**Hand-over after the visit to a heart centre**

They are refitting two catheter rooms and want a ceiling-mounted X-ray stand with a tilting patient table and three ceiling-hung screens. Other hospitals have the same need: plan for 150 systems a year.

**Room**
- Ceiling at 2,900 mm, with channels for M6 and M10 channel nuts, placed to our drawing. Everything that hangs may weigh 1,500 kg.
- Concrete floor for M12 anchors. Generator, amplifiers, cooler and computers stand in cabinets next door.

**Imaging**
- The beam turns about one fixed point, at least ±100° one way and ±40° the other; the first at 40°/s for rotational runs.
- The stand works from the head end and from either side. With the tabletop drawn back, it parks at least 1 m clear of the head end.
- The detector moves at least 300 mm along the beam.

**Table**
- 250 kg patient plus 500 N of chest compression, wherever the top stands.
- No metal under the first 1,100 mm from the head end.
- Height travel 250 mm, lowest surface no higher than 900 mm; tilt ±15°.
- The top floats by hand 1,000 mm lengthwise and 300 mm across, and swings 75° to either side for transfer.
- Accessory rails 25 x 10 mm to EN ISO 19054.

**Screens**
- Three, each 520 x 440 mm and about 8.5 kg, on VESA 100 with M4 screws, usable from both sides of the table.

**Safety and care**
- IEC 60601-1 and IEC 60601-2-43. No single failure may drop a load.
- Without mains, staff must still level, lower and free the patient.
- Blood, saline and contrast agent get everywhere; surfaces are wiped with disinfectant daily.

**Money**
- Mechanical build cost under €90,000, without tube, detector and screens. Tooling for all parts together under €200,000.

The designer's answer:

## What the room and the patient ask

Two load cases size most of the structure.

**The stand overhangs.** To reach a patient from one side, the arm must hang from a pivot above the beam's centre and come down 1.5 m away. I estimate 850 kg on the carriage, with its centre 0.62 m from that pivot: 8.3 kN and 5.2 kN·m.

**The patient overhangs.** With the top run out towards the head, the patient's centre lies 1.69 m beyond the front guide blocks and the compression 2.14 m: 2,452 N × 1.69 m + 500 N × 2.14 m = 5.2 kN·m.

The tooling limit is the other driver. Spread over five years it is about €270 a system, which rules out hard tools for large parts.

## Layout, and what loses

| Choice | Taken | Alternative | Why it loses |
|---|---|---|---|
| Hanging | carriage on two rails, 2,600 mm travel | fixed ceiling pivot | cannot park clear of the head end |
| Roll | arc in a sleeve, sleeve on a saddle | arc on one slide | see below |
| Tilt hinge | 258 mm headward of the pivot | hinge on the pivot's axis | patient's moment rises from 5.2 to 6.0 kN·m |
| Large hollow parts | sand castings | welded sheet | curves, ports and pads need many seams, all ground smooth for wiping |
| Covers | vacuum-formed ABS | injection moulding | 22 moulds at even €15,000 cost €330,000 |

## Rolling the arc above a floor

The beam's centre is 1,065 mm up and the arc's outer radius is 1,225 mm. An arc end at -14° comes to -59° at full roll and clears the floor by 1,065 - 1,225 × sin 59° = 15 mm. The arc therefore stops there, and a lower arm bends inward to the tube.

Even at the brief's ±40°, an arc from -20° to 79° on one slide spends 80° on travel. That leaves 19° between its end rollers, or 0.39 m. In two stages the sleeve's rollers span 40°, or 0.83 m.

Two idlers on the sleeve mesh with racks on saddle and arc, so one motor moves both stages, each by about half. There are two idlers so that one broken idler does not release the arc. Neighbouring rollers are set against opposite flanks of their grooves, which takes out play.

I take ±45° for roll and ±120° for the other turn (the propeller). The extra 20° at each end lets a 200° run start and stop outside the picture.

## Hanging 850 kg from two aluminium rails

The carriage's outer rollers are only 285 mm from the pivot, so with the arm along the rails the trailing rollers lift. The worst roller carries 1.04 + 5.17 × 285 / 409 = 4.6 kN down; the opposite one pulls 2.6 kN up. With the arm 17° off the rails it is 4.8 and 2.7 kN. So the rails are C-shaped, with steel tracks on floor, roof and web.

One rail's leading pair brings up to 7.9 kN. On a single fixing of two M10 screws that is 7,900 / (2 × 58) = 68 MPa in the screws; the building's channels have to be proven for the same load. Shims of up to 12 mm level each fixing.

The 450 mm slewing ring hangs on eight M12 screws. The propeller's crossed-roller ring sees about 3.4 kN·m; on its inner circle of twelve M10 the worst screw takes 4 × 3,400 / (12 × 0.184) = 6.2 kN.

## What each drive must hold

Moving masses are estimates until parts are weighed.

| Axis | Needed | Available |
|---|---|---|
| Travel | 130 N to reach 150 mm/s in 1 s, 170 N rolling | 600 N |
| Swivel | about 105 N·m to reach 10°/s in 1 s, plus friction | 400 N·m |
| Propeller | 465 kg, centre 0.24 m off axis with the arc rolled up: 1.1 kN·m, plus about 0.15 to reach 40°/s within 20° | 3.2 × 120 × 4 × 0.84 = 1,290 N·m; 1,700 N·m at peak |
| Roll | arc 0.63 + sleeve at half speed 0.62 = 1.25 kN·m | 1.9 × 125 × 8.04 × 0.85 = 1,620 N·m |
| Detector lift | 27 kg: 265 N | 800 N |
| Table lift | 2.95 kN and up to 400 kg of table: 6.9 kN | 8 kN |
| Tilt | 5.2 kN·m, to which the table's own tilting parts have to be added once weighed | 40 kN × 0.21 m at the worst lever = 8.4 kN·m; the drive is rated at 6.0 kN·m |
| Screen lift | under 1.9 kN, even for the whole suspension | 2.5 kN |

The detector's ball screw has its own brake, since a broken belt would part it from the motor's. Jack, tilt cylinder and the detector's ball screw have safety nuts; without one, lost balls would drop the detector's 27 kg.

Second brakes on the driven side would have to hold 1.1 kN·m / 4 = 275 N·m on a pinion at the propeller's gear, 1.25 kN·m / 8.04 = 155 N·m on a wheel like the roll drive's, and 6.9 kN × 5 mm / 2π = 5.5 N·m on the jack's spindle, where only 6 mm is free between gear case and nut at the lowest.

## A table that reaches out

Carbon skins on foam form the top; its steel beams start 1,265 mm from the head end. Two solid 50 x 60 mm beams take 5.2 kN·m / 60,000 mm³ = 87 MPa.

The lift runs on three roller rails with six blocks, 115 mm apart in height. The jack takes the weight, so the guides carry the overhang from the jack's axis: about 5.8 kN·m / 0.115 m / 3 = 17 kN a block before the table's own weight, against 82 kN static.

Cross and long floats move by hand and are held by brakes through racks. They release only when the table is level, because a tilted top would run away. One brake holds the long float: at 17° the patient, the compression and about 140 kg of top pull with 4.3 kN × sin 17° = 1.3 kN, against its 36 N·m / 11.9 mm = 3.0 kN. If it or its pinion failed, it would let them go; a second brake on a pinion of its own would have to hold 1.3 kN × 11.9 mm = 15.5 N·m. A toothed brake holds the pivot with 250 × 104 / 15 = 1,730 N·m.

## Materials and processes at 150 a year

| Pieces | Material | Process and what it asks |
|---|---|---|
| Ceiling rails, bridge beams, lift frame, screen column | 6063-T6 | extruded: constant section, sawn and drilled |
| Roller tracks | wear steel 450 HB, spring steel | sawn, laser-cut or rolled; bonded, so no screw heads in the way |
| L-arm, sleeve halves, lower arm, gusset | A356 | sand-cast: draft, cored openings, milled seats |
| Arc | 6061-T4 | extruded, rolled while soft; grooves milled after welding |
| Carriage, table frames | S235, S355 | plate and tube, welded; bearing and guide seats milled afterwards |
| Gears | 42CrMo4 | turned, hobbed, hardened |
| Covers | ABS, 5052 and steel sheet | formed or folded |
| Control cases, small brackets | PA12 | powder-printed: no tool |

Tube, collimator, detector, tabletop, bearings, guides, drives, actuators and hose fittings are bought.

## Getting the lines through

High-voltage, coolant and data lines pack to bundles of 48 to 53 mm. Hose fittings have a 60 mm bore. Elbows open in two shells and the saddle's duct has a removable back, so cables are laid in with their plugs on. Travel and bridge lines lie in energy chains on ceiling trays. The table's cables take its swing in a loose turn on the base plate.

## Assembly and service

1. Hang and level the rails; roll in the carriage with its slewing ring; close the rail ends.
2. Bolt up the L-arm from inside its hub, then bearing, saddle and propeller drive.
3. Close the sleeve halves round saddle and arc; set the eccentrics.
4. Fit detector lift and tube, lay in the cables, fit the covers.
5. Build the table up from its floor plate; roll in the screen bridge and hang the screens.

The roll drive comes out through the saddle's back. The pedestal's shells part at head and foot.

## Check against the brief

| Target | Verdict |
|---|---|
| Ceiling load 1,500 kg; M6 and M10 channels | met by estimate: 1,290 kg; rails hang on M10, trays on M6 |
| ±100° and ±40°, 40°/s | met: ±120° and ±45°, 55°/s; over 30 mm above the floor at ±40° |
| Head end and both sides; 1 m clear | met: 180° swivel; about 1,300 mm |
| Detector 300 mm | met: 365 mm |
| 250 kg and 500 N | not shown yet: beams at 87 MPa before the top's own weight; the total has to be worked out against the tensile safety factors of IEC 60601-1; load test to come |
| 1,100 mm free of metal | met: about 1,240 mm in the top; 1,130 mm to the pedestal with the top drawn back |
| Height, tilt | met: 790 to 1,070 mm; ±17°; with the top run right out, not lowest and fully head down at once: at 15° only 280 - 55 = 225 mm of height are left, and the heart centre has to say whether that will do |
| Floats, swing | met: 1,200 and 360 mm; -90° to +180° |
| Accessory rails, VESA 100 | met in size: 25 x 10 mm; 100 mm with M4; the rails' load test is to come |
| Floor anchors | six M12 holes; strength open: 6.0 kN·m from patient and compression pulls 4 × 6,000 / (6 × 0.414) = 9.7 kN on the worst anchor, so its type and the concrete must be settled with the building |
| Screens usable from both sides | met: the trolley runs from 2.0 m on one side of the table's centre line to 1.0 m on the other; the screens turn 348° |
| No single failure drops a load | missed: propeller, roll, table lift and, when tilted, the long float each hang on one brake and one gear train, and need a second brake on the driven side; type and place have to be worked out for each, and all must be in before release |
| IEC standards | to be tested |
| Work without mains | hand drives fitted; in the cabinets a battery inverter of 2 kVA feeds table lift and tilt, and a 24 V battery frees the floats, the pivot and the stand's clutches; to be tested |
| Wiping | smooth covers, sealed bearings; to be tested |
| Cost and tooling | not costed; served by castings, formed covers, extrusions and printed cases; parts and tools must be priced before release |

**Weak spots still open**
- At the full 45° of roll the stand passes only about 10 mm over the floor. A contact mat stops it, and it creeps near the floor. Whether that spares a foot isn't shown: the mat is 3 mm thick, and the stopping distance has to be worked out before release.
- The loaded head end sags by an estimated 30 mm, because the beams are only 60 mm deep. The carbon top and the column add their share; if the heart centre can't work with the sum, the beams must become deeper.
- Lowest, run right out and tilted 17° head down, the empty top's underside is some 11 mm above the floor. With the rated load it would touch, and at 15° only about 95 mm remain before the sag. Staff have their feet there, so the control, which knows lift, tilt and long float from their encoders, stops both tilt and lift while the loaded underside is still 120 mm up, the gap that ISO 13854 gives a foot; at 15° that is 120 + 30 - 95 = 55 mm above the lift's lowest, and more if the load test shows a deeper sag.
- The propeller has about 15% of its rated torque in hand while it holds, and the run-up to 40°/s with the arc rolled up uses most of that, so the masses must be weighed early.

The model does not yet have the second brakes of propeller, roll, table lift and long float.

design.py (build123d, millimetres) builds the pieces and their assembly, and ends with product, the parts list, where each made piece names the folder of its shop programs. Its other words: bodies: what moves as one, the first standing still; joins: how the copies of a body hold; joints: a tree, each at 0 in the pose drawn; stops: copies that meet at the end of a range; loops: pins that close a linkage; couples: gears, screws, belts and cables; cables: drawn only; order: each copy with the way it comes from, and how far; show: about six seconds of the product at work; stands: false if it is held, hung or bolted down; mounted: what a wall, door or bench holds; slings: cloth or cord fast to two bodies; carries: the load of its use; yearly: how many are made in a year; spec: the ratings, loads, sizes and flows of such a product; drives: what moves each axis; tools: tool points with their payload. Part 1 of 8:

FILE: design.py
"""Ceiling-mounted cardiac angiography system: G-arc stand, tilting table and screen suspension."""

import math
from collections import namedtuple
from functools import cache

from build123d import *


# ---------------------------------------------------------------- stock and standards
T15, T19, T23, T30, T48, T64, T95 = 1.52, 1.9, 2.28, 3.04, 4.76, 6.35, 9.53  # sheet
T127, T159, T190, T254, T318 = 12.7, 15.88, 19.05, 25.4, 31.75  # plate
SEAT_CUT, FIXTURE_D = 1.5, 6.6  # seats of bearings and guides are milled so deep, after welding; holes by which a plate is screwed down in the mill
WASHER_T = 1.6
EDGE_BREAK = 0.3  # cut edges that a hand can meet are broken or rounded so much at the bench, before the coat
SKIN, SEAM = 3, 0.3  # wall of formed covers, and the gap at their trimmed rims
PITCH = {3: 0.5, 4: 0.7, 5: 0.8, 6: 1, 8: 1.25, 10: 1.5, 12: 1.75, 16: 1.5, 20: 1.5}
CLEARANCE = {2.9: 3.4, 3: 3.4, 4: 4.5, 4.2: 4.8, 5: 5.5, 6: 6.6, 8: 9, 10: 11, 12: 13.5}
SINK = 2.24  # a countersink across, in screw diameters, ISO 10642
INSERTS = {"PA12": {3: 6, 4: 8}, "acetal (POM)": {4: 5}}  # lengths of the heat-set inserts
RACK_PITCH, RACK_T = 5, 4.5  # flexible steel rack CP5, drawn up to its pitch line
KEYS = {8: (2, 0.8, 1), 10: (3, 1.2, 1.4), 12: (4, 1.5, 1.8), 17: (5, 2, 2.3), 22: (6, 2.5, 2.8), 30: (8, 3, 3.3), 38: (10, 3, 3.3)}  # DIN 6885, up to a diameter: width, height over the shaft, depth in the hub
Roller = namedtuple("Roller", "d ring shoulder collar tip offset")  # tip: the side roller stands so far out of the face; offset: the ring is set so far off its stud
ROLLERS = {"Rail roller": Roller(62, 30, 26, 54, 2, 0), "Floating roller": Roller(62, 30, 23, 54, 5, 0), "Arc roller": Roller(47, 24, 4, 42, 2, 0.37)}
ROLLERS["Screen roller"] = ROLLERS["Floating roller"]  # with light springs, for what is pushed by hand along bare aluminium
DOWEL_SLOT = (12.1, 10.1, 16)  # long, wide, deep: the second of two dowels of 10 meets a slot that points at the first
ROLLER_PIN, ROLLER_PIN_L, CLOCK_PIN, CLOCK_PIN_AT = 25, 16, 4, 17  # the stud fits a reamed bore; the small pin turns the side roller square to the travel
ROLLER_THREAD, ROLLER_STUD_L, ROLLER_NUT, ROLLER_CAP_D = 16, 30.5, (24, 10, 34), 36  # nut: across flats, high, flange
POST_D, POST_L, CUSHION_D, CUSHION_L = 24, 30, 30, 28
POST_REACH = (POST_D + CUSHION_D) / 2
BUFFERS = {"Large buffer": (30, 30, 8, 12), "Small buffer": (20, 15, 6, 10), "Swivel buffer": (40, 40, 8, 12), "Friction pad": (30, 58.5, 8, 12)}  # across, high, stud, its length
Guide = namedtuple("Guide", "kind rail_w rail_h block_w block_l height under holes screw")
LIFT_GUIDE = Guide("ball guide size 20, C0 27 kN", 20, 17.5, 44, 77, 30, 4.6, (32, 36), 5)
LONG_GUIDE = Guide("ball guide size 25, C0 36 kN", 23, 22, 48, 84, 40, 5.5, (35, 35), 6)
CROSS_GUIDE = Guide("ball guide size 30 with short blocks, C0 28 kN", 28, 26, 60, 69.5, 42, 6, (40, 0), 8)
COLUMN_GUIDE = Guide("roller guide size 30, C0 82 kN", 28, 26, 60, 110, 42, 6, (40, 40), 8)
Lug = namedtuple("Lug", "inner outer half cushion high")  # an end stop: two of them hold a cushion between parallel flanks when they stand twice the half angle apart
Ring = namedtuple("Ring", "bore split outside width inner_r outer_r screw count")
BIG_RING, YOKE_RING, RING_RELIEF = Ring(80, 114, 147.5, 35, 92, 135, 10, 12), Ring(40, 61, 82.5, 22, 48.5, 74, 5, 10), 2
Drive = namedtuple("Drive", "flange bolts screw head high motor long shaft reach spigot")

# ---------------------------------------------------------------- ceiling rails and carriage
ISO, CEILING = 1065, 2900
RAIL_Z, RAIL_H, RAIL_W, RAIL_WEB, RAIL_FLANGE, RAIL_LIP = 2768, 102, 62, 10, 18, 26
RAIL_SCREWS, RAIL_SEAT, RAIL_SHIM = (-13, RAIL_W + 13), (60, RAIL_W + 2 * RAIL_LIP + 16), 6  # shims level each fixing and set the height over the floor
TRACK_W, TRACK_T, TRACK_Y, TRACK_PLAY = 30, 3, 27, 0.5
RAIL_ROLLER_Y = 68  # from a rail's outer face to the face that carries its rollers
RAIL_ROLLER_Z = RAIL_Z + RAIL_FLANGE + 31
STAND_RAIL_Y, STAND_RAIL_X, STAND_RAIL_L = 620, -715, 4000  # long enough for the whole travel
STAND_TRACK_L, STAND_FIX_PITCH, RAIL_FIXES = 3400, 660, 6
TRAVEL = (-1950, 650)  # the tube ends 65 short of the table's pedestal
STOP_L, STOP_W, STOP_H, STOP_SCREWS = 50, 55, 45, 13
CARRIAGE_X, CARRIAGE_Y, CARRIAGE_TOP = (-470, 340), 545, 2760
CARRIAGE_UNDER = CARRIAGE_TOP - T159
CROSS_BEAM, CROSS_BEAM_X, SIDE_BEAM, END_BUFFER = 80, 215, 60, 20
BOGIE_Y, BOGIE_L, BOGIE_H, BOGIE_ROLLERS = STAND_RAIL_Y - RAIL_ROLLER_Y - TRACK_T, 200, 86, 70
END_COVER_Y, END_COVER_H, END_COVER_FOOT, HOSE_WALL_Y = 520, 88, 42, 200
HOSE_OUTLET = (300, 64)
CHAIN_TRAY, CHAIN_TRAY_Z, CHAIN_TRAY_LIP, CHAIN_TRAY_SCREWS = (1700, 380), 2850, 36, (-780, -260, 260, 780)  # under the ceiling's two energy chains
CHAIN_END, CHAIN_WALL, CHAIN_SCREWS, CHAIN_Z, CHAIN_LANE, CHAIN_R = (40, 100, 45), 8, 12, 2876.5, 21, 141
STAND_CHAIN, SCREEN_CHAIN_X, CHAIN_FIXED = (-650, -406), 2400, 235  # middle of a pair of trays, their back, and the fixed end from the middle
CHAIN_SPAN, TOW_X, TOW_W, BRIDGE_TOW_X = CHAIN_END[1] + 2 * CHAIN_R, CROSS_BEAM_X, 50, -110
TRAY_SPACER, TRAY_CORNERS = 28, [(CARRIAGE_X[i], s * CARRIAGE_Y) for i, s in ((0, 1), (0, -1), (1, -1), (1, 1))]  # the seams run from the hub to the corners
TRAY_SCREWS = {"Head tray": [(-380, -300), (-290, 0), (-380, 300)], "Near tray": [(-250, -430), (-45, -340), (160, -430)],
               "Foot tray": [(262, -300), (262, 0), (262, 300)], "Far tray": [(-250, 430), (-45, 340), (160, 430)]}
BUFFER_PLUG, BUFFER_SCREW, BEAM_WINDOW = 135, 120, (12, 72, 20)  # a window near each end of a side beam: from, to, half its height
RAIL_END, RAIL_END_SCREWS = (120, 45, T254), (-40, 0, 40)
WHEEL_TEETH, TRAVEL_RACK_W, TRAVEL_RACK_L = 36, 16, 3520
TRAVEL_RACK_SLOT = 3  # the rack's holes at its foot end are so much longer than wide
WHEEL_R = WHEEL_TEETH * RACK_PITCH / math.tau
TRAVEL_WHEEL_Y = STAND_RAIL_Y - RAIL_W - RACK_T - WHEEL_R
TRAVEL_WHEEL_Z, TRAVEL_MOUNT_H = RAIL_Z + 1, 34.5
TRAVEL_DRIVE = Drive(76, 31, 5, 70, 52, 52, 190, 16, 25.5, 0)
SWIVEL_DRIVE = Drive(100, 41, 6, 90, 76, 60, 190, 25, 41, 70)
SLEW_TEETH, SLEW_GEAR_W, SLEW_SPIGOT = 156, 19, (170, 3)
SLEW_BORE, SLEW_SPLIT, SLEW_R, SLEW_H, SLEW_INNER_R, SLEW_OUTER_R, SLEW_SCREWS = 140, 185, 225, 40, 162, 205, 8
CARRIAGE_WAY_R, SWIVEL_SENSOR_AT, SENSOR_BRACKET = 80, 60, (60, 32, -530)
SWIVEL, SWIVEL_OVERRUN = (0, 180), 2
SWIVEL_LUG, SWIVEL_LUG_SCREWS = Lug(86, 134, 31, BUFFERS["Swivel buffer"][1], 50.8), ((100, 0), (119, -12), (119, 12))  # 8 kN at the drive's peak

# ---------------------------------------------------------------- L-arm; y and z from the isocentre
ARM_HALF, ARM_WALL, ARM_EDGE, DRAFT = 170, 16, 14, 1
HUB_SEAT, HUB_CEILING, HUB_FLOOR, CAP_SEAT, HUB_R, HUB_MOUTH = 1615, 1590, 1490, 1473, 250, 217
ARM_TOP, ARM_UNDER, ARM_FOOT = 1622, 1466, -227
PROP_Y, PROP_WALL, BEARING_COVER, ARM_FIXTURE = 1500, 30, (157, 33), (90, 160)
LEG_FRONT = [(1497, ARM_FOOT, 25), (1497, 440, 1100), (1090, 1040, 900), (990, ARM_UNDER, 18)]
LEG_BACK = [(1182, ARM_TOP, 25), (1255, 1050, 900), (1665, 440, 1200), (1665, ARM_FOOT, 25)]
HUB_PLAN = [(ARM_HALF, 1800), (-ARM_HALF, 1800), (-ARM_HALF, 345, 260), (-288, 40, 300), (-212, -190, 30), (0, -292, 430), (212, -190, 30), (288, 40, 300), (ARM_HALF, 345, 260)]
BACK_COVER = [(1120, 1609), (1253, 1605, 28), (1328, 1070, 830), (1746, 450, 1270), (1746, -165, 40), (1120, -556)]
BACK_COVER_HALF, BACK_COVER_BOX = 167, (1185, -205)
BACK_WINDOWS, BACK_WINDOW_HALF = ((-185, 280), (430, 810), (970, 1400)), 135
BACK_BOSS_Z, BACK_SPACER, BACK_FLAT = (350, 890, 1480), 60, 1660
CAP_SPACER, CAP_SCREW_R, COLLAR_H, COLLAR_SCREW_R = 40, 227, 30, 235
HATCH_Y, HATCH, HATCH_SEAT, HATCH_SCREWS = 915, (240, 170, 31), 1618, 98
INLET = (560, 1544)  # where the ceiling hose enters the beam's far side
ARM_ELBOW, ARM_GRIP, GRIP_FOOT, GRIP_L = (1568, 318), (1565, 205), 25, 200
GRIP_SCREWS, GRIP_BUTTON = (-6, 28), 11  # up the grip's foot
HOSE_D, ELBOW_D, ELBOW_NECK, ELBOW_CUFF, ELBOW_FLANGE, ELBOW_SCREWS, HOSE_PORT = 70, 86, 95, 120, 106, (47.5, 12), 66
GEAR_MODULE, GEAR_TEETH, PINION_TEETH, GEAR_W, GEAR_HUB = 3, 80, 20, 32, 36
PINION_Z = GEAR_MODULE * (GEAR_TEETH + PINION_TEETH) / 2
SWIVEL_DRIVE_Y = -GEAR_MODULE * (SLEW_TEETH + PINION_TEETH) / 2
PILLAR_L, PILLARS = 51.5, [(x, z) for x in (-115, 115) for z in (95, 215)]
DRIVE_PLATE_Y = PROP_Y + PROP_WALL + PILLAR_L
PROP_DRIVE = Drive(120, 50, 8, 112, 105, 80, 290, 32, 59, 80)
PROPELLER, PROP_LIMIT_R, PROP_TAPE_R, PROP_SENSOR_AT, PLATE_DOWELS = 120, 77, 109, 22, (115, 155)
PROP_TRIP, PROP_OVERRUN = 1, 4  # past the range a switch drops the brake, which takes the speed off before the stops meet
PROP_LUG, PROP_LUG_SCREWS, PROP_PAD = Lug(57, 82, (180 - PROPELLER - PROP_OVERRUN) / 2, 14, T127), (-14.5, 14.5), (24, 12)  # 24 kN at the drive's peak
PROP_LIMIT_AT = PROPELLER + PROP_TRIP - 90 + PROP_LUG.half - math.degrees(math.asin(PROP_LUG.cushion / 2 / PROP_LIMIT_R))  # where the moving stop's leading flank then is

# ---------------------------------------------------------------- saddle, sleeve and arc; radii and angles about the isocentre
SADDLE_FACE = PROP_Y - BIG_RING.width
SADDLE_FLANGE_T, SADDLE_FLANGE_R, SADDLE_HALF, SADDLE_ENDS = 27, 112, 58, (-10, 38)
SADDLE_BACK_Y = SADDLE_FACE - SADDLE_FLANGE_T
SADDLE_BACK = [(SADDLE_BACK_Y, 250), (SADDLE_BACK_Y, 372, 200), (1290, 660, 600), (1105, 850)]
DUCT_X, DUCT_Y, DUCT_Z, DUCT_W, DUCT_H, DUCT_WALL = (-285, 350), 1378, 180, 60, 100, 4
DUCT_ELBOWS = (-225, 290)
DUCT_MOUTH, DUCT_LID, DUCT_LID_SCREWS = (-268, 333, 30), (-277, 342, 42), [(x, z) for x in (-250, -110, 110, 315) for z in (-36, 36)]  # its back opens from port to port
SADDLE_ROLLER_R, SADDLE_ROLLERS = 1322, (0, 2.2, 4.4, 6.6, 26.3, 28.5)  # four at the end that carries the arc in side views
SENSOR_TIE, ROLL_TAPE_X, ROLL_TAPE_ENDS = (1310, 12), -10, (-11, 35)
SLEEVE_IN, SLEEVE_OUT, SLEEVE_HALF, SLEEVE_TOP, SLEEVE_LIP = 1160, 1375, 140, 54, -31
WEB_IN, WEB_OUT, CHANNEL_HALF, SLEEVE_PARTING = 1234, 1262, 81, 112
SLEEVE_DOWELS, SLEEVE_GRIP = (-15, 46), 17  # the wall that a roller's nut clamps
SLEEVE_BOLTS, SLEEVE_ROLLERS, IDLER_AT = (-22, -9, 5, 28, 40, 52), (11, 14.5, 47.5, 51), 14
ARC_IN, ARC_OUT, ARC_HALF, ARC_ENDS, ARC_ROLLER_R = 1065, 1225, 105, (-14, 79), 1183.6
ROLL_TRACK_W, ROLL_TRACK_T, ROLL_GROOVE, GROOVE_STOCK = 22, 3, 53.8, 2  # each roller is set against one flank, its neighbour against the other
ROLL_RACK_W, IDLER_X, ROLL_WHEEL_X, ROLL_TEETH, ROLL_WHEEL_AT = 32, 3, -54, 96, 18
ARC_SEAT, SADDLE_RACK_ENDS, RACK_SEAT_T, RACK_BED = ARC_OUT - GROOVE_STOCK, (-12, 40), 6, 2  # the arc's rack lies on a milled seat, the saddle's on a cast bed
IDLER_R = ARC_SEAT + RACK_T + WHEEL_R
SADDLE_IN = IDLER_R + WHEEL_R + RACK_T
IDLER_APART, IDLER_STUD = math.degrees(25 * RACK_PITCH / (2 * IDLER_R)), (20, 35)  # so far apart that the teeth between them on the two racks add up to a whole number, so that both idlers mesh
IDLERS = (IDLER_AT - IDLER_APART / 2, IDLER_AT + IDLER_APART / 2)
ROLL, SLEEVE_SHARE = 45, ARC_SEAT / (ARC_SEAT + SADDLE_IN)  # of the arc's angle, by the idlers between the two racks
ROLL_STOP, ROLL_STOP_SCREWS, ROLL_BUFFER_AT = (24, 50, 25), 14, 14  # along the groove, across it, high
ROLL_TRIP, ROLL_OVERRUN, ROLL_LIMIT_R = 0.15, 0.4, SADDLE_ROLLER_R + 22  # degrees of a stage past its range
ROLL_STOP_REACH = ROLLERS["Arc roller"].d / 2 + BUFFERS["Small buffer"][1]  # from the middle of a roller to a stop's face
SLEEVE_TRACK = tuple(SADDLE_ROLLERS[k] + s * (ROLL * SLEEVE_SHARE + ROLL_OVERRUN + math.degrees(ROLL_STOP_REACH / SADDLE_ROLLER_R)) for k, s in ((0, -1), (-1, 1)))
ARC_TRACK = (ARC_ENDS[0] + 0.4, SLEEVE_ROLLERS[-1] + ROLL * (1 - SLEEVE_SHARE) + ROLL_OVERRUN + math.degrees(ROLL_STOP_REACH / ARC_ROLLER_R))
ROLL_WHEEL_R = WEB_OUT + RACK_T + ROLL_TEETH * RACK_PITCH / math.tau
ROLL_DRIVE = Drive(0, 16, 8, 88, 76, 60, 215, 25, 36, 0)
ROLL_MOUNT_DEEP, ROLL_MOUNT_SCREWS = 64, (32, 17)
ROLL_RACK_ENDS, ARC_RACK_ENDS = (-7, 43), (-13.5, 78.5)
ARC_SLOT_R, ARC_SLOT_ENDS, ARC_SLOT_HALF, ARC_SLOT_CUTTER = ARC_IN - 17, (69.5, 82), 32, 80
STRIP_W, STRIP_TOP = 120, 52
LOWER_HALF, LOWER_WALL, LOWER_END = 104, 10, 240
LOWER_BEND, LOWER_INNER = (110, 290), [(647, -625, 1900), (150, -777)]
LOWER_OUTER = [(150, -940), (400, -862, 600), (760, -722, 900)]
LOWER_ELBOW, HOSE_GUIDE, GUIDE_R, GUIDE_L, GUIDE_EDGE = (875, -530), (1205, 22), 50, 122, 25
GUIDE_SEAT = (24, 2)  # spot face under its screw: across, deep
MAT_T, MAT_HALF, MAT_ENDS, MAT_LEAD_X = 3, 88, (300, 35), 40  # contact mat on the lower arm's back: from that y to so far short of the arc
GUSSET_HALF, GUSSET_LAND, GUSSET_WALL, GUSSET_Y, SLIDE_LEAD = 92, 90, 14, 300, (132, 477)
GUSSET = [(260, 1120), (260, 578), (420, 562, 60), (525, 600, 60), (545, 745, 120), (668, 925)]

# ---------------------------------------------------------------- tube end
TUBE_Z, TUBE_R = -815, 98  # the focus lies 765 under the isocentre
TUBE_HALF, TUBE_SEAM, TUBE_FRONT, HOOD_TOP = 122, -690, -215, -425
CHEEK_TOP, PORT_SCREWS, COLLIMATOR_SCREWS, COLLIMATOR_WAY = -710, 50, 82, (70, 111)
PORT_PLATE_TOP = CHEEK_TOP + T127
SIDE_PANEL, SIDE_PANEL_SCREWS = (-150, 75, -880, -716), [(y, z) for y in (-115, 45) for z in (-850, -738)]
WEIGHT_W, WEIGHT_Y, WEIGHT_H, TOP_WEIGHT_H = 180, (-362, -162), 100, 25
NOSE_SCREWS, NOSE_PLATE = [(x, z) for x in (-70, 70) for z in (-800, -681)], (-103, 103, -826, -664)
HOOD_SCREWS = [(x, y) for x in (-70, 70) for y in (-38, 38)]
HOOD_SIDE = [(TUBE_FRONT - 1, -20), (132, -20), (124, 168, 10), (-20, 138, 500), (TUBE_FRONT + 9, 190, 10)]  # up to its shoulder
HOOD_DOME, HOOD_STEP = [(TUBE_FRONT + 9, -20), (127, -20), (118, 175, 150), (78, HOOD_TOP - TUBE_SEAM, 22), (-128, HOOD_TOP - TUBE_SEAM, 22), (TUBE_FRONT + 19, 200, 110)], 4
HOOD_DRAFT, HOOD_FOIL_Z, TUBE_BOARD_Y = 2.6, 100, -128

# ---------------------------------------------------------------- detector lift
LIFT = (-185, 180)
FRAME_HALF, FRAME_Y, FRAME_WEB, FRAME_FOOT, FRAME_TOP, FRAME_MITRE = 110, (150, 345), (210, 222), 605, 1055, 14.4
FRAME_SCREWS = [(325, z) for z in (640, 800, 960)]
JAW_HALF = GUSSET_LAND + 0.05
SLIDE_HALF, SLIDE_Y, SLIDE_Z = 100, (92, 180), (460, 905)
SLIDE_PORTS = [(x, y) for x in (-86, 86) for y in (106, 166)]
LIFT_RAIL_X, LIFT_RAIL_L, LIFT_BLOCK_Z, LIFT_RAIL_HOLES = 58, 445, 680.5, range(-180, 181, 60)
SPINDLE_Y, LIFT_MOTOR_X, LIFT_PULLEY_Z, LIFT_TEETH, LIFT_BELT_PITCH = 262, 64.7, 574, (60, 20), 3
MOTOR_PILOT, MOTOR_SCREWS, MOTOR_TAKE_UP = 30, 23, 1.5  # a 40 mm servo flange; it slides to tighten its belt
SPINDLE_UNIT, SPINDLE_SCREWS, BEARING_H, SPINDLE_BRAKE_H = 26, 20, 30, 30
LIMIT_X, TONGUE_HALF = -39, 45
LIMITS_Z = {"upper lift limit": SLIDE_Z[0] + LIFT[1] - 6, "lower lift limit": SLIDE_Z[1] + T127 + LIFT[0] + 6}  # one sees the plate's tongue come, the other the slide go
FRONT_COVER_Y, FRONT_COVER_Z, FRONT_COVER_LEG, CAP_ROOF, CAP_DEEP = 85, (665, 1040), 175, 1110, 62
HANDLE_Y, HANDLE_Z, HANDLE_OUT, HANDLE_D = 246, (622, 785), 58, 18
LOOP_ELBOW, LOOP_ELBOW_D, LOOP_NECK, LOOP_CUFF, LOOP_BORE, LOOP_SCREWS = (255, 980), 44, 100, 45, 22, 27.5
COVE, CAP_LIP = 36, 12
DETECTOR_FACE, DETECTOR_HALF, DETECTOR_H, DETECTOR_DRAFT, DETECTOR_PLATE_T = 285, 148, 143, 6.5, 25
GRID_T, PANEL_SPACER = 4, 80
LID_WINDOW, DETECTOR_LID_SCREWS = 112, [(x, y) for x in (-124, 124) for y in (-70, 70)]
PANEL_SCREWS = [(x, y) for x in (-95, 95) for y in (-95, 60)]
GRID_SCREWS = [(x, y) for x in (-104, 104) for y in (-65, 65)]
BOARD_T, BOARD_SPACER, SENSE_BOARD, BOARD_INSET = 1.6, 10, (90, 60), 5
SENSOR, SENSOR_SCREWS, SIGHT_D, TAPE_W, TAPE_T = (46, 24, 16), 17, 8, 12, 0.3
FOIL, FOIL_DEPTH, LUG_L, LUG_T = (180, 70, 0.3), 80, 24, 1


# ---------------------------------------------------------------- table; x from its pivot; plans are head end, foot end, half width, radius at the foot
TABLE_X, PIVOT, TABLE_LIFT, TILT, CROSS, LONG = 1300, (-90, 180), (-155, 125), 17, 180, (-800, 400)
FLOOR_R, ANCHOR_R, PIVOT_STOP_R = 228, 207, 209
BRAKE_FLANGE, BRAKE_FLANGE_T, BRAKE_D, BRAKE_DEEP, BRAKE_SCREWS = 130, 4, 125, 48, 53
BRAKE_R, FLOAT_RACK, RACK_SEAT = 15 * RACK_PITCH / math.tau, (14.5, 25), 6
PIVOT_PITCH, PIVOT_SPIGOT, PIVOT_POSTS_AT = 10, (56, 28), 20  # a stop post stands so many degrees to each side of the pivot's pinion
Pinion = namedtuple("Pinion", "r shaft reach face")
PINIONS = {"Pivot pinion": Pinion(15 * PIVOT_PITCH / math.tau, 30, 61, 27), "Float pinion": Pinion(BRAKE_R, 20, 32, 20)}
PIVOT_GEAR_R, PIVOT_GEAR_H, PIVOT_GEAR_SCREW_R, PIVOT_BRAKE_AT = 104 * PIVOT_PITCH / math.tau, 30, 154, 45
FLOOR_SOCKET_H, BASE_WAY, NUT_WAY, TILT_WAY, CROSS_WAY = 26, (30, -45), (60, -75), (-62, -48), (20, -45)
BASE_WAY_W, LINER_T = 40, 2  # the base plate's way is a slot from the pivot's axis
PIVOT_LOOP_X, PIVOT_LOOP_Y, PIVOT_LOOP_R, PIVOT_LOOP_Z = (10, 150), -155, 52, (98, 124)  # a loose turn of the cables on the base plate takes the pivot's twist
BASE_Z = T190 + BIG_RING.width - 2 * SEAT_CUT
BASE_TOP = BASE_Z + T318
BASE_PLAN, PLINTH_Z, DOOR_ANGLE, DOOR_NOTCH = (-423, 430, 233, 78), (3, 300), 30, (6, 130)
COLUMN_X, COLUMN_HALF, COLUMN_TOP = (-325, -225), 100, 590
COLUMN_RAIL_Y, COLUMN_RAIL_L, COLUMN_BLOCK_Z, COLUMN_RAIL_HOLES = (-68, 0, 68), 505, (295, 410), range(-220, 221, 40)  # 18 kN on a block at the worst
COLUMN_SEAT, COLUMN_LANDS = COLUMN_X[1] + T254 - SEAT_CUT, (-34, 34)
FRONT_X, CHEEK_Y, NUT_PLATE_Z = COLUMN_SEAT + COLUMN_GUIDE.height - SEAT_CUT, 120, 338
FRONT_Z = (BASE_TOP + BUFFERS["Small buffer"][1] - TABLE_LIFT[0], 520)
JACK_X, JACK_H, SPINDLE_TOP = -55, 78, 540
TILT_AXIS, ROD_END, CYLINDER_X, EYE_W, EYE_R = (-258, 700), (-10, 740), 110, 34.6, 25
TILT_PIN_D, TILT_FLAG, FORK_GAP, PIN_WAY_D = 20, (28, 4), 2, 36  # each fork clears its cheek by twice what welding scatters
TILT_BUSH_D = 23  # seat of a wrapped bush to ISO 3547
RIB_ENDS, RIB_FOOT, TILT_WEB, TILT_WEB_X = (-300, 270), 676, (20, 40), (-94, 34)
STROKE, PISTON_Z, PISTON, ROD_R, CYLINDER_MOTOR, HAND_DRIVE = (-73, 77), 125, (25, 22), 20, 76, (10, 12)  # the cylinder's end stops lie a degree past the tilt
SHELL_PLAN, SHELL_FOOT, SHELL_TOP, SLANT = (-460, 470, 270, 130), 165, 546, 13.5
DECK_TOP, DECK_FOOT, RIM_SPACER, RIM_GAP = -5, 338, 28, 1.5
RIM_TOP = DECK_TOP + RIM_SPACER + SKIN
RIM_SCREWS = [(x, y) for x in (-140, 280) for y in (-208, 208)]
BELLOWS_PLAN, FOLDS, FOLD_DEPTH, BELLOWS_T = (-375, 400, 222, 40), 5, 26, 1.1
INNER_FOLDS = (-353, 356, 182, 14)  # deep enough to stretch to the full tilt
EDGE, EDGE_PROUD = (15, 25), 6  # contact edge under the shells
TILT_PLAN, TRAY_Z, TILT_SEAM, TILT_TAB, TILT_TOP = (-385, 420, 235, 70), 717, 760, (-130, 290, 732), 807
TILT_PLATE_TOP = TILT_TOP - SKIN
TILT_PLATE_Z = TILT_PLATE_TOP - T190
CROSS_RAIL_X, CROSS_RAIL_L, CROSS_RAIL_HOLES, CROSS_BLOCK_Y = (-175, 210), 500, range(-200, 201, 80), 35
CROSS_Z = TILT_PLATE_TOP + CROSS_GUIDE.height - 2 * SEAT_CUT
CROSS_TOP = CROSS_Z + T190
BOAT_PLAN, BOAT_Z, BOAT_DRAFT, BOAT_NOTCH, BOAT_SCREWS = (-400, 440, 245, 80), (812, 863), 35, 6, [(x, y) for x in (-275, 320) for y in (-90, 90)]
CROSS_BRAKE_X, LONG_BRAKE_X, CROSS_STOP_X, CROSS_STOP, RACK_RUN_OUT = 110, 318, -122, (40, 22), 18
FLOAT_MID, FLOAT_BLOCKS, FLOAT_CHEEK, LONG_RAIL_L, LONG_RAIL_HOLES = 20, 272, (315, 59), 1880, range(-930, 931, 60)
BEAM_X, BEAM_Y, BEAM_Z = (-725, 1165), (190, 240), (865, 925)  # 90 MPa with patient and chest compression run right out
FLOAT_Y, FLOAT_Z, LONG_STOP_Y = BEAM_Y[0] + 2 * SEAT_CUT - LONG_GUIDE.height, sum(BEAM_Z) / 2, 143
BEAM_END_SCREWS = [(202, FLOAT_Z - 19), (219, FLOAT_Z + 13)]  # clear of the tabletop's belly and the rail's screws
BEAM_MID, BEAM_FIXES, TOP_FIXES = sum(BEAM_X) / 2, (-780, -250, 250, 780), [s * u for s in (-1, 1) for u in (600, 720, 840, 900)]
TOP_FIX_Y, TOP_SEAT, TOP_HOLE = BEAM_Y[1] - 18, (16, 10), 10  # counterbores, and coarse holes to ISO 273 for what the top's bonded inserts scatter
TOP_X, TOP_HALF, TOP_Z, BELLY_HALF, HEAD_R = (-1990, 1200), 250, 945, 125, 215
BELLY_LIP, BELLY_DRAFT = 25, 50
BELLY_Z = CROSS_TOP + 37
SIDE_RAIL, SIDE_RAIL_X, SIDE_RAIL_Y, SIDE_RAIL_Z = (10, 25), (-640, 1170), 255, 903  # accessory rail 25 x 10 to EN ISO 19054
CLAMP_L, CLAMP_WALL, CLAMP_SCREWS = 56, 10, 18
MODULE_X, MODULE, MODULE_OUT, MODULE_TOP = (350, 660), (270, 116, 54), 22, 34
MODULE_BOARD, MODULE_BOSS, BRAKE_BOARD = (110, 50), 11, (120, 60)
JOYSTICKS, MODULE_WAY, GUARD_D, GUARD_X, GUARD_Z, GUARD_EAR = ((-78, -12), (0, -26), (82, -12)), (-75, 22), 7, 92, -34, (-28, -10, -4)
GUARD_BORE, GUARD_SLOT = GUARD_D + 0.4, 3  # one ear locates the guard; the other is slotted by so much, for what the bends scatter
PAN_GRIP_X, HOOK_X = 270, (935, 1075)
STEM_X, STEM_TURN, STEM_FOOT_H, STEM_L, STEM_LEAN, STEM_T, STEM_EAR = 545, -30, 70, 150, 14, 15, 19.5
TOUCH, TOUCH_AT, TOUCH_TILT = (290, 220, 30), (0, -62, 120), 20
PEDAL_PORT_AT, PEDAL_PORT_Z = 169, 204
PEDAL_AT, PEDAL, HOOP_H = (530, -15), (216, 110, 72), 172
PEDAL_LEAD_D, PEDAL_COIL_AT, PEDAL_COIL_R, PEDAL_TURNS = 6, (85, 104), 45, 3  # the lead's spare length lies behind the foot switch

# ---------------------------------------------------------------- screen suspension
SCREEN_RAIL_X, SCREEN_RAIL_Y, SCREEN_RAIL_L, SCREEN_TRACK_L, SCREEN_FIX_PITCH = 2640, (-980, 760), 4300, 3800, 780
BRIDGE, TROLLEY, SCREEN_LIFT, SCREEN_TURN, YOKE_AT = (-700, 2600), (-2480, 520), (-90, 230), 174, -12
BRIDGE_X, BRIDGE_HALF, BRIDGE_Z, BRIDGE_H, TROLLEY_Y = 1690, 230, 2585, 115, 474
TRUCK_T, TRUCK_Z, HANGER = 20, (2706, 2846), (30, 100, 2660, 2760)
HANGER_SCREWS, TRUCK_SCREW_Z = 38, (2718, 2748)
LEDGE_W, LEDGE_Z, BOX_AT = 130, 96, (-110, 25)
TROLLEY_ROLLERS, TROLLEY_HALF, TROLLEY_Z = 150, (225, 200), 2565
BRIDGE_Y = TROLLEY_Y + sum(TROLLEY) / 2
BRIDGE_L = TROLLEY[1] - TROLLEY[0] + 2 * TROLLEY_ROLLERS + ROLLERS["Rail roller"].d + 2 * BUFFERS["Large buffer"][1]
SCREEN_CHAIN = (SCREEN_CHAIN_X, BRIDGE_Y + BRIDGE_L / 2 + T127 - CHAIN_SPAN)
OUTER_HALF, INNER_HALF, STAGE_WALL, OUTER_Z, INNER_Z = 85, 73, 5.8, (2260, 2680), (2017, 2450)
PAD_W, PAD_T, PAD_SCREWS, SLIDER_H, STAGE_COLLAR_H = 100, 6, 22, 40, 60
FOOT_Z, LID_WAY, FOOT_WAY = INNER_Z[0] - T190, (-48, 48), (0, -30)
FOOT_WAY_D, FOOT_BUSH_BORE = 25, 21  # the cable turns freely in the foot's bush
TURN_STOP_Z, TURN_STOP_R, YOKE_STOP_R, YOKE_STOP_H, YOKE_SPACER = FOOT_Z - T95, 145, (116, 170), 36, 50
YOKE_TOP = TURN_STOP_Z - T19 - YOKE_RING.width
YOKE_Y, POST_HALF, POST_FOOT, POST_WALL, POST_RIB = (-110, 130), 170, 1318, 4, 65
HEAD_COVER, HEAD_SCREWS = (232, 156, 84), [(x, y) for x in (-190, 190) for y in (-95, 95)]
TERMINALS, TERMINALS_Z, TERMINAL_SCREWS = (100, 50, 35), 1900, (40, 14)
ROCKER_AT, PILOT_AT, CAP_VENTS = (-34, 1348), (52, 1340), ((1680, 5), (1600, 5), (1500, 8), (1460, 8), (1425, 8))
YOKE_END, YOKE_Z = 800, (1395, 1750)
VESA, VESA_Z = 100, sum(YOKE_Z) / 2  # VESA MIS-D, M4
SCREEN, SCREEN_Z, BEZEL = (520, 440, 70), 1617, 38
HANDRAIL_D, HANDRAIL_X, HANDRAIL_Y, HANDRAIL_Z, STAY_D, STAY_Z = 30, 865, -93, (1275, 1795), 25, 1640
LAMP_Y, LAMP_Z = -270, 2395
LAMP_TUBE, LAMP_PLUG_GAP = (30, 70, 3), 0.4  # the gap round the box's plug is filled with epoxy
# ================================================================ outlines
X, Y, Z = Vector(1, 0, 0), Vector(0, 1, 0), Vector(0, 0, 1)


def polar(r, degrees):
    return r * math.cos(math.radians(degrees)), r * math.sin(math.radians(degrees))


def tangent(r, degrees, along):
    """A point on the tangent to a circle, so far counter-clockwise from where it touches."""
    return tuple(a + b for a, b in zip(polar(r, degrees), polar(along, degrees + 90)))


def circle_of(r, count, first=0):
    return [polar(r, first + 360 * k / count) for k in range(count)]


def corners(u, v, centre=(0, 0)):
    return [(centre[0] + a, centre[1] + b) for a in (-u, u) for b in (-v, v)]


def oblong(u0, u1, v0, v1, r=0):
    return [(u0, v0, r), (u1, v0, r), (u1, v1, r), (u0, v1, r)]


def mirrored(half):
    """An outline from its half on the side of positive u."""
    return half + [(-p[0], *p[1:]) for p in half[::-1]]


def path(points, closed=False):
    """Lines through (u, v) or (u, v, radius); corners with a radius are rounded."""
    at, runs = [Vector(p[0], p[1]) for p in points], []
    for k, p in enumerate(points):
        if len(p) < 3 or p[2] <= 0 or not closed and k in (0, len(points) - 1):
            runs.append([at[k]])
            continue
        a, b = (at[k - 1] - at[k]).normalized(), (at[(k + 1) % len(at)] - at[k]).normalized()
        half = math.radians(a.get_angle(b)) / 2
        leg, rise = p[2] / math.tan(half), p[2] / math.sin(half) - p[2]
        runs.append([at[k] + a * leg, at[k] + (a + b).normalized() * rise, at[k] + b * leg])
    edges = []
    for k, run in enumerate(runs):
        if len(run) == 3:
            edges.append(Edge.make_three_point_arc(*run))
        after = runs[(k + 1) % len(runs)][0]
        if (closed or k + 1 < len(runs)) and (after - run[-1]).length > 1e-5:
            edges.append(Edge.make_line(run[-1], after))
    return Wire(edges)


def area(points):
    return sum(a[0] * b[1] - b[0] * a[1] for a, b in zip(points, points[1:] + points[:1])) / 2


def outline(points, *holes):
    """A face in XY that looks up."""
    return Face(path(points if area(points) > 0 else points[::-1], True), [path(h, True) for h in holes])


def d_plan(head, foot, half, r, by=0):
    """A plan that is round at the head end, so far inside the sizes given."""
    return [(head + by, by - half, half - by), (foot - by, by - half, max(r - by, 4)), (foot - by, half - by, max(r - by, 4)), (head + by, half - by, half - by)]


def shifted(points, by, closed=False):
    """The same run of lines and radii, moved to its left."""
    at, out = [Vector(p[0], p[1]) for p in points], []
    for k, p in enumerate(points):
        before = at[k] - at[k - 1] if closed or k else at[1] - at[0]
        after = at[(k + 1) % len(at)] - at[k] if closed or k + 1 < len(at) else before
        a, b = Z.cross(before.normalized()), Z.cross(after.normalized())
        to = at[k] + (a + b) * (by / (1 + a.dot(b)))
        radius = p[2] if len(p) > 2 else 0
        out.append((to.X, to.Y, radius and max(radius - math.copysign(1, before.cross(after).Z) * by, 1)))
    return out


def inset(points, by):
    return shifted(points, math.copysign(1, area(points)) * by, True)


def band(points, t):
    """The section of a bent sheet: a run of lines and radii, thickened to its left."""
    other = shifted(points, t)
    return outline([points[0][:2], *points[1:-1], points[-1][:2], other[-1][:2], *other[-2:0:-1], other[0][:2]])


def disc(r, at=(0, 0)):
    return Pos(*at) * Face(Wire.make_circle(r))


def long_hole(long, wide):
    """A slot with round ends, along u."""
    return outline(oblong(-long / 2, long / 2, -wide / 2, wide / 2, wide / 2))


def sector(r0, r1, a0, a1):
    inner, outer = (Edge.make_three_point_arc(polar(r, a0), polar(r, (a0 + a1) / 2), polar(r, a1)) for r in (r0, r1))
    return Face(Wire([outer, Edge.make_line(polar(r1, a1), polar(r0, a1)), inner.reversed(), Edge.make_line(polar(r0, a0), polar(r1, a0))]))


def key_of(d):
    return next(sizes for most, sizes in KEYS.items() if round(d) <= most)


def keyed(d, hub=False):
    """Section of a shaft with its parallel key (DIN 6885), or of the bore that takes it."""
    w, high, deep = key_of(d)
    half = w / 2 + 0.03 * hub
    return disc(d / 2).fuse(outline(oblong(0, d / 2 + (deep if hub else high), -half, half))).face()


def lug_mid(lug):
    return (lug.inner + lug.outer) / 2


def lug_outline(lug):
    """An end stop on +u of its axis, about its own middle."""
    apex = Vector(lug.cushion / 2 / math.sin(math.radians(lug.half)), 0)
    wedge = outline([tuple(apex)[:2], *(tuple(apex + polar(2 * lug.outer, s * lug.half))[:2] for s in (-1, 1))])
    return Pos(-lug_mid(lug), 0) * (sector(lug.inner, lug.outer, -lug.half, lug.half) & wedge).face()


def belt_wheel(teeth, pitch):
    """Outline of a toothed-belt wheel."""
    r, step, deep = teeth * pitch / math.tau - 0.1, 360 / teeth, pitch / 4
    return [polar(r - d, (k + f) * step) for k in range(teeth) for f, d in ((-0.2, 0), (0.2, 0), (0.3, deep), (0.7, deep))]


def belt_loop(big, small, apart, t):
    """A belt round two wheels, the large one at the origin and the small one on +u."""
    lean = math.degrees(math.acos((big - small) / apart))

    def loop(a, b):
        p, q = Vector(polar(a, lean)), Vector(polar(b, lean)) + X * apart
        p2, q2 = Vector(p.X, -p.Y), Vector(q.X, -q.Y)
        return Wire([Edge.make_three_point_arc(p, (-a, 0), p2), Edge.make_line(p2, q2), Edge.make_three_point_arc(q2, (apart + b, 0), q), Edge.make_line(q, p)])

    return Face(loop(big + t, small + t), [loop(big, small)])


def involute(module, teeth, backlash):
    """Outline of a spur gear with a pressure angle of 20 degrees, a tooth on +u."""
    pitch_r, pressure = module * teeth / 2, math.radians(20)
    base, tip, root = pitch_r * math.cos(pressure), pitch_r + module, pitch_r - 1.25 * module

    def half(r):
        a = math.acos(min(base / r, 1))
        return math.degrees((math.pi * module / 2 - backlash) / (2 * pitch_r) + math.tan(pressure) - pressure - math.tan(a) + a)

    low, step, edges = max(base, root), 360 / teeth, []
    radii = (low, (low + tip) / 2, tip)
    for k in range(teeth):
        up, down = ([polar(r, k * step + s * half(r)) for r in radii] for s in (-1, 1))
        gap = [down[0], *([polar(root, k * step + half(low)), polar(root, (k + 1) * step - half(low))] if low > root else []), polar(low, (k + 1) * step - half(low))]
        edges += [Edge.make_three_point_arc(*up), Edge.make_line(up[2], down[2]), Edge.make_three_point_arc(*down[::-1])]
        edges += [Edge.make_line(a, b) for a, b in zip(gap, gap[1:])]
    return Face(Wire(edges))


# ================================================================ bodies that features are made from
def block(x0, x1, y0, y1, z0, z1):
    return Solid.make_box(x1 - x0, y1 - y0, z1 - z0, Plane((x0, y0, z0)))


def rod(r, start, way, length):
    return Solid.make_cylinder(r, length, Plane(Vector(start), z_dir=way))


def facing(at, out, u=None):
    return Plane(Vector(at), x_dir=u, z_dir=out)


def prism(face, z0, z1, plane=Plane.XY):
    return Solid.extrude(plane.offset(z0) * face, plane.z_dir * (z1 - z0))


def tapered(points, depth, angle, plane=Plane.XY):
    """An outline drawn out along the plane's normal, its walls leaning in."""
    solid = prism(outline(points), 0, depth, plane)
    return solid.draft([f for f in solid.faces() if abs(f.normal_at().dot(plane.z_dir)) < 0.5], plane, angle)


def drafted(points, half, edge=0):
    """An outline in YZ, drawn out to both sides of the parting at x = 0 with the foundry's draft."""
    side = tapered(points, half, DRAFT, Plane.YZ)
    if edge:
        side = side.fillet(edge, [e for e in side.faces().sort_by(Axis.X)[-1].edges()])
    return side.fuse(side.mirror(Plane.YZ)).solid()


def tub(plan, depth, draft, edge):
    """A cover's body as a function of how far its faces lie inside: it stands on its rim and narrows upward."""

    def body(wall, over):
        lean = math.radians(draft)
        solid = tapered(inset(plan, wall / math.cos(lean) - over * math.tan(lean)), depth - wall + over, draft, Plane.XY.offset(-over))
        return solid.fillet(edge - wall, solid.faces().sort_by(Axis.Z)[-1].edges())

    return body


def hump(profile, sides, draft, edge):
    """As tub, for a cover that is a profile in XY between two sides, which lean in toward +y from the z given at y = 0."""

    def body(wall, over):
        solid, lean = prism(outline(inset(profile, wall)), sides[0] - 60, sides[1] + 60), math.radians(draft)
        walls = [Plane((0, 0, z - way * wall / math.cos(lean)), z_dir=(0, math.sin(lean), way * math.cos(lean))) for z, way in zip(sides, (-1, 1))]
        for plane in walls:
            solid = solid.split(plane, Keep.BOTTOM)
        rims = [e for plane in walls for e in solid.edges() if all(abs(plane.to_local_coords(e @ t).Z) < 1e-4 for t in (0, 0.5, 1))]
        lowest = min((e @ 0.5).Y for e in rims)
        return solid.fillet(edge - wall, [e for e in rims if (e @ 0.5).Y > lowest + 1e-3])

    return body


# ================================================================ features; each is also noted for the shop's programs
FEATURES = []
Hole = namedtuple("Hole", "at way d depth tap tap_depth sink ream")


def noted(kind, **sizes):
    FEATURES.append((kind, sizes))


def plate(face, t):
    """A flat piece on XY."""
    noted("plate", face=face, t=t, stock=extrude(face, t, dir=Z))


def bar(section, start, end, plane=Plane.XY, bevel=0):
    """A length of stock or extrusion along the plane's normal."""
    w, h, wall, r = (section.get(k, 0) for k in ("w", "h", "wall", "r"))
    if section["type"] == "polygon":
        face = outline(section["outline"], *section.get("holes", []))
    elif section["type"] == "round":
        face = disc(section["d"] / 2)
    else:
        rim = oblong(-w / 2, w / 2, -h / 2, h / 2, r)
        face = outline(rim, *([inset(rim, wall)] if wall else []))
    noted("bar", section=section, start=start, end=end, plane=plane, bevel=bevel, stock=extrude(plane.offset(start) * face, end - start, dir=plane.z_dir))
    if bevel:
        split(bisect_by=Plane(plane.offset(end).origin, z_dir=plane.z_dir - plane.y_dir * math.tan(math.radians(bevel))), keep=Keep.BOTTOM)


def rolled(section, r, a0, a1, x=0):
    """A section (w inward, h along x) rolled to the radius r about the x axis."""
    w, h = section.get("w", 0) / 2, section.get("h", 0) / 2
    face = outline(section["outline"], *section["holes"]) if section["type"] == "polygon" else outline(oblong(-w, w, -h, h))
    start, inward = Vector(x, *polar(r, a0)), Vector(0, *polar(-1, a0))
    heading = Vector(0, *polar(1, a0 + 90))
    noted("rolled", section=section, r=r, angle=a1 - a0, start=start, heading=heading, toward=inward, stock=revolve(Plane(start, inward, heading) * face, Axis.X, a1 - a0))

def bent(points, d, wall=0, plane=Plane.XY):
    """Rod, tube or flat bar bent along a run of lines and radii."""
    line = plane * path(points)
    end = Plane(line @ 0, plane.z_dir.cross(line % 0), line % 0)
    section = outline(oblong(-d["w"] / 2, d["w"] / 2, -d["h"] / 2, d["h"] / 2)) if isinstance(d, dict) else Face(Wire.make_circle(d / 2), [Wire.make_circle(d / 2 - wall)] if wall else [])
    noted("bent", points=points, d=d, wall=wall, plane=plane, stock=sweep(end * section, line))


def folded(points, t, start, end, plane=Plane.XY):
    """Sheet bent along a run of lines and radii, thickened to its left, and drawn out along the plane's normal."""
    noted("folded", points=points, t=t, start=start, end=end, plane=plane)
    extrude(plane.offset(start) * band(points, t), end - start, dir=plane.z_dir)


def cut_edges(t):
    """The cut edges on both sides of a blank that is so thick, each with the way that one of its faces looks."""
    sides = {}
    for face in faces():
        for edge in face.edges():
            sides.setdefault(edge, []).append(face.normal_at(edge @ 0.5))
    return {e: ways[0] for e, ways in sides.items() if ways[0].get_angle(ways[-1]) > 30 and not 0.9 * t < e.length < 1.1 * t}


def break_edges(t):
    chamfer(list(cut_edges(t)), EDGE_BREAK)


def break_rims(t):
    """Rounds both rims of a rolled shell that stands upright, and breaks the edges at its seams."""
    cut = cut_edges(t)
    seams = [e for e in cut if abs((e % 0).Z) > 0.999]
    fillet([e for e in cut if e not in seams], EDGE_BREAK)
    for e in seams:
        extrude(facing(e @ 0 - e % 0, e % 0, cut[e]) * outline(circle_of(EDGE_BREAK, 4)), e.length + 2, dir=e % 0, mode=Mode.SUBTRACT)


def break_ends(axis):
    """Breaks the sawn edges at both ends of a length of stock."""
    ends = faces().sort_by(axis)
    chamfer([*ends[0].edges(), *ends[-1].edges()], EDGE_BREAK)


def turned(profile):
    """A round piece about z, from its half section (r, z)."""
    noted("turned", profile=profile)
    revolve(Plane.XZ * outline(profile), Axis.Z)


def formed(body, plane=Plane.XY, pull=None, within=None):
    """A vacuum-formed cover, trimmed at its rim or to a box."""
    outer, inner = plane * body(0, 0), plane * body(SKIN, 10)
    shell = outer.cut(inner) & within if within else outer.cut(inner)
    noted("formed", tool=inner, pull=pull or plane.z_dir, wall=SKIN, stock=shell)
    add(shell)


def casting(body, room=None, prints=(), beyond=(), parting=0, pull=X):
    """A sand casting. Its core fills the room, the prints that pierce the wall, and what lies beyond its open ends."""
    metal = body
    for cut in (*([room] if room else []), *prints, *beyond):
        metal = metal.cut(cut)
    noted("casting", body=body, room=room, prints=prints, beyond=beyond, parting=parting, pull=pull, stock=metal)
    add(metal)


def milled(kind, face, plane, depth):
    noted(kind, face=face, plane=plane, depth=depth)
    extrude(plane * face, depth, dir=-plane.z_dir, mode=Mode.SUBTRACT)


def pocket(face, plane, depth):
    """Cleared down from the plane; where the face reaches past the piece, the pocket is open."""
    milled("pocket", face, plane, depth)


def window(face, plane, depth):
    """Cut out along its outline, down from the plane and right through a wall."""
    milled("window", face, plane, depth)


def channel(r, ends, x0, x1, cutter):
    """A shallow seat in the back of a rolled section, cut from the side by a disc cutter."""
    face, plane = sector(r, r + cutter / 4, ends[0] - 1, ends[1] + 1), Plane.YZ.offset(x1)
    noted("channel", face=face, plane=plane, depth=x1 - x0, r=r, ends=ends, d=cutter)
    extrude(plane * face, x1 - x0, dir=-X, mode=Mode.SUBTRACT)


def seats(places, d, depth):
    """Flat seats for screw heads and spacers: (point on the seat, way out)."""
    for at, out in places:
        noted("seat", at=Vector(at), out=Vector(out), d=d, depth=depth)
    add([rod(d / 2, at, out, depth) for at, out in places], mode=Mode.SUBTRACT)


def run_out(h):
    """A thread whose drill would break through the wall, or nearly, is tapped right through."""
    rim = Plane(h.at, z_dir=h.way)
    starts = [rim.from_local_coords(polar(h.d / 2, a)) for a in (40, 220)]
    exits = [min(((at - h.at).dot(h.way) for at, out in solid().find_intersection_points(Axis(s, h.way)) if out.dot(h.way) > 0 and (at - h.at).dot(h.way) > 1.5), default=math.inf) for s in starts]
    if max(exits) > h.depth + 0.3 * h.d + 1.5:
        return h
    deep = max(exits) + 2.2 * PITCH[h.tap]
    return h._replace(tap_depth=max(deep, h.tap_depth), depth=max(deep + 2 * PITCH[h.tap], h.depth))


def fixture(t, *points):
    """Holes by which a plate is screwed down while its seats are milled."""
    wanted = [drilled((*at, t), -Z, FIXTURE_D, t + 1) for at in points]
    noted("fixture", holes=wanted)
    holes(*wanted)


def holes(*wanted):
    """Drilled holes with the drill's point; threads are plain, at the major diameter."""
    tools = []
    for h in (run_out(h) if h.tap else h for h in wanted):
        noted("hole", hole=h)
        r, wide = (h.ream or h.d) / 2, h.sink / 2
        mouth = [(wide, -1), (wide, 0), (r, wide - r)] if h.sink else [(h.tap / 2, 0), (h.tap / 2, h.tap_depth), (r, h.tap_depth)] if h.tap else [(r, 0)]
        half = [(0, mouth[0][1]), *mouth, (r, h.depth), *([(h.d / 2, h.depth)] if h.ream else []), (0, h.depth + 0.3 * h.d)]
        tools.append(Plane(h.at, z_dir=h.way) * Solid.revolve(Plane.XZ * outline(half), 360, Axis.Z))
    if tools:
        add(tools, mode=Mode.SUBTRACT)


def sunk_slot(plane, d, travel, t):
    """A countersunk slot for a screw that points along the plane's normal, and may lie anywhere on so much travel along its x."""
    r, wide = CLEARANCE[d] / 2, SINK * d / 2
    extrude(plane * Plane.YZ * outline(mirrored([(wide, 0), (r, wide - r), (r, t)])), travel / 2, both=True, mode=Mode.SUBTRACT)
    holes(*(Hole(plane.origin + plane.x_dir * (s * travel / 2), plane.z_dir, 2 * r, t + 1, 0, 0, 2 * wide, 0) for s in SIDES))


def tapped(at, way, d, length):
    return Hole(Vector(at), Vector(way), round(d - PITCH[d], 1), length + 4 * PITCH[d], d, length + 2 * PITCH[d], 0, 0)


def drilled(at, way, d, depth, ream=0):
    return Hole(Vector(at), Vector(way), d, depth, 0, 0, 0, ream)


# ================================================================ the parts list, and the screws that join the pieces
PIECES, PLACES, BODY_OF, FIXINGS, STOP_POSTS, GROMMETS, PRESSED, BOLTED, FITTED, BORES = {}, {}, {}, {}, {}, {}, {}, {}, {}, []
Fixing = namedtuple("Fixing", "screw copies places grip through into seat inserts hole")
Screw = namedtuple("Screw", "kind d length")
WHITE, GREY, MID, DARK, CREAM = "#d3d2ce paint", "#8f9092 paint", "#7d7e80 paint", "#5b5c5e paint", "#e3cf9f paint"
STEEL, STRONG, ALU, EXTRUDED, SHEET_ALU = "mild steel S235", "structural steel S355", "aluminium 6061-T6", "aluminium 6063-T6", "aluminium 5052-H32"


def listed(name, entry, body, places):
    PIECES.setdefault(name, entry)
    start = len(PLACES.setdefault(name, []))
    PLACES[name] += places
    names = [f"{name}-{start + k + 1}" for k in range(len(places))]
    BODY_OF.update(dict.fromkeys(names, body))
    return names


def made(name, body, material, finish, *places, **more):
    listed(name, {"folder": name.lower().replace(" ", "_").replace("-", "_"), "material": material, "finish": finish, **more}, body, list(places))


def bought(name, body, what, finish, grams, *places, **more):
    listed(name, {"bought": what, "finish": finish, **({"grams": grams} if grams else {}), **more}, body, list(places))


def stand_on(at, up, toward=None):
    """The place of a piece whose z points up from a face, and whose x points toward."""
    return Plane(Vector(at), x_dir=toward, z_dir=up).location


def screw_of(name):
    """Kind, thread and length of what is screwed in: screws, and the studs of buffers and spacers."""
    if name in BUFFERS:
        return Screw("stud", *BUFFERS[name][2:])
    kind, size = name.rsplit(" ", 1)
    d, length = (float(v) for v in size.lstrip("M").split("x"))
    return Screw(kind, d, {3: 6, 4: 8, 5: 8, 6: 10}[d] if kind == "Spacer" else length)


def screw_entry(name):
    kind, d, length = screw_of(name)
    standard = {"Cap screw": "ISO4762", "Ceiling screw": "ISO4762", "Button screw": "ISO7380", "Sunk screw": "ISO10642", "Tapping screw": "TAPPING"}
    if kind in standard:
        return {"bought": f"{standard[kind]} {name.split()[-1]}", **({"hosted": True} if kind == "Ceiling screw" else {})}
    threads = [{"male": True, "d": d, "pitch": PITCH[d], "from": [0, 0, 0], "to": [0, 0, -length]}]
    if name == "Friction pad":
        return {"bought": "rubber friction pad on a sprung stud M8", "finish": "black rubber", "threads": threads}
    if kind == "Thumb screw":
        return {"bought": f"knurled thumb screw DIN 653 {name.split()[-1]}", "finish": "black plastic", "material": STEEL, "threads": threads}
    if name in BUFFERS:
        return {"bought": "rubber buffer {} x {} with stud M{}".format(*BUFFERS[name]), "finish": "black rubber", "threads": threads}
    return {"bought": f"hexagon spacer {name.split()[-1]}, male-female", "finish": "zinc steel", "material": STEEL, "threads": threads}
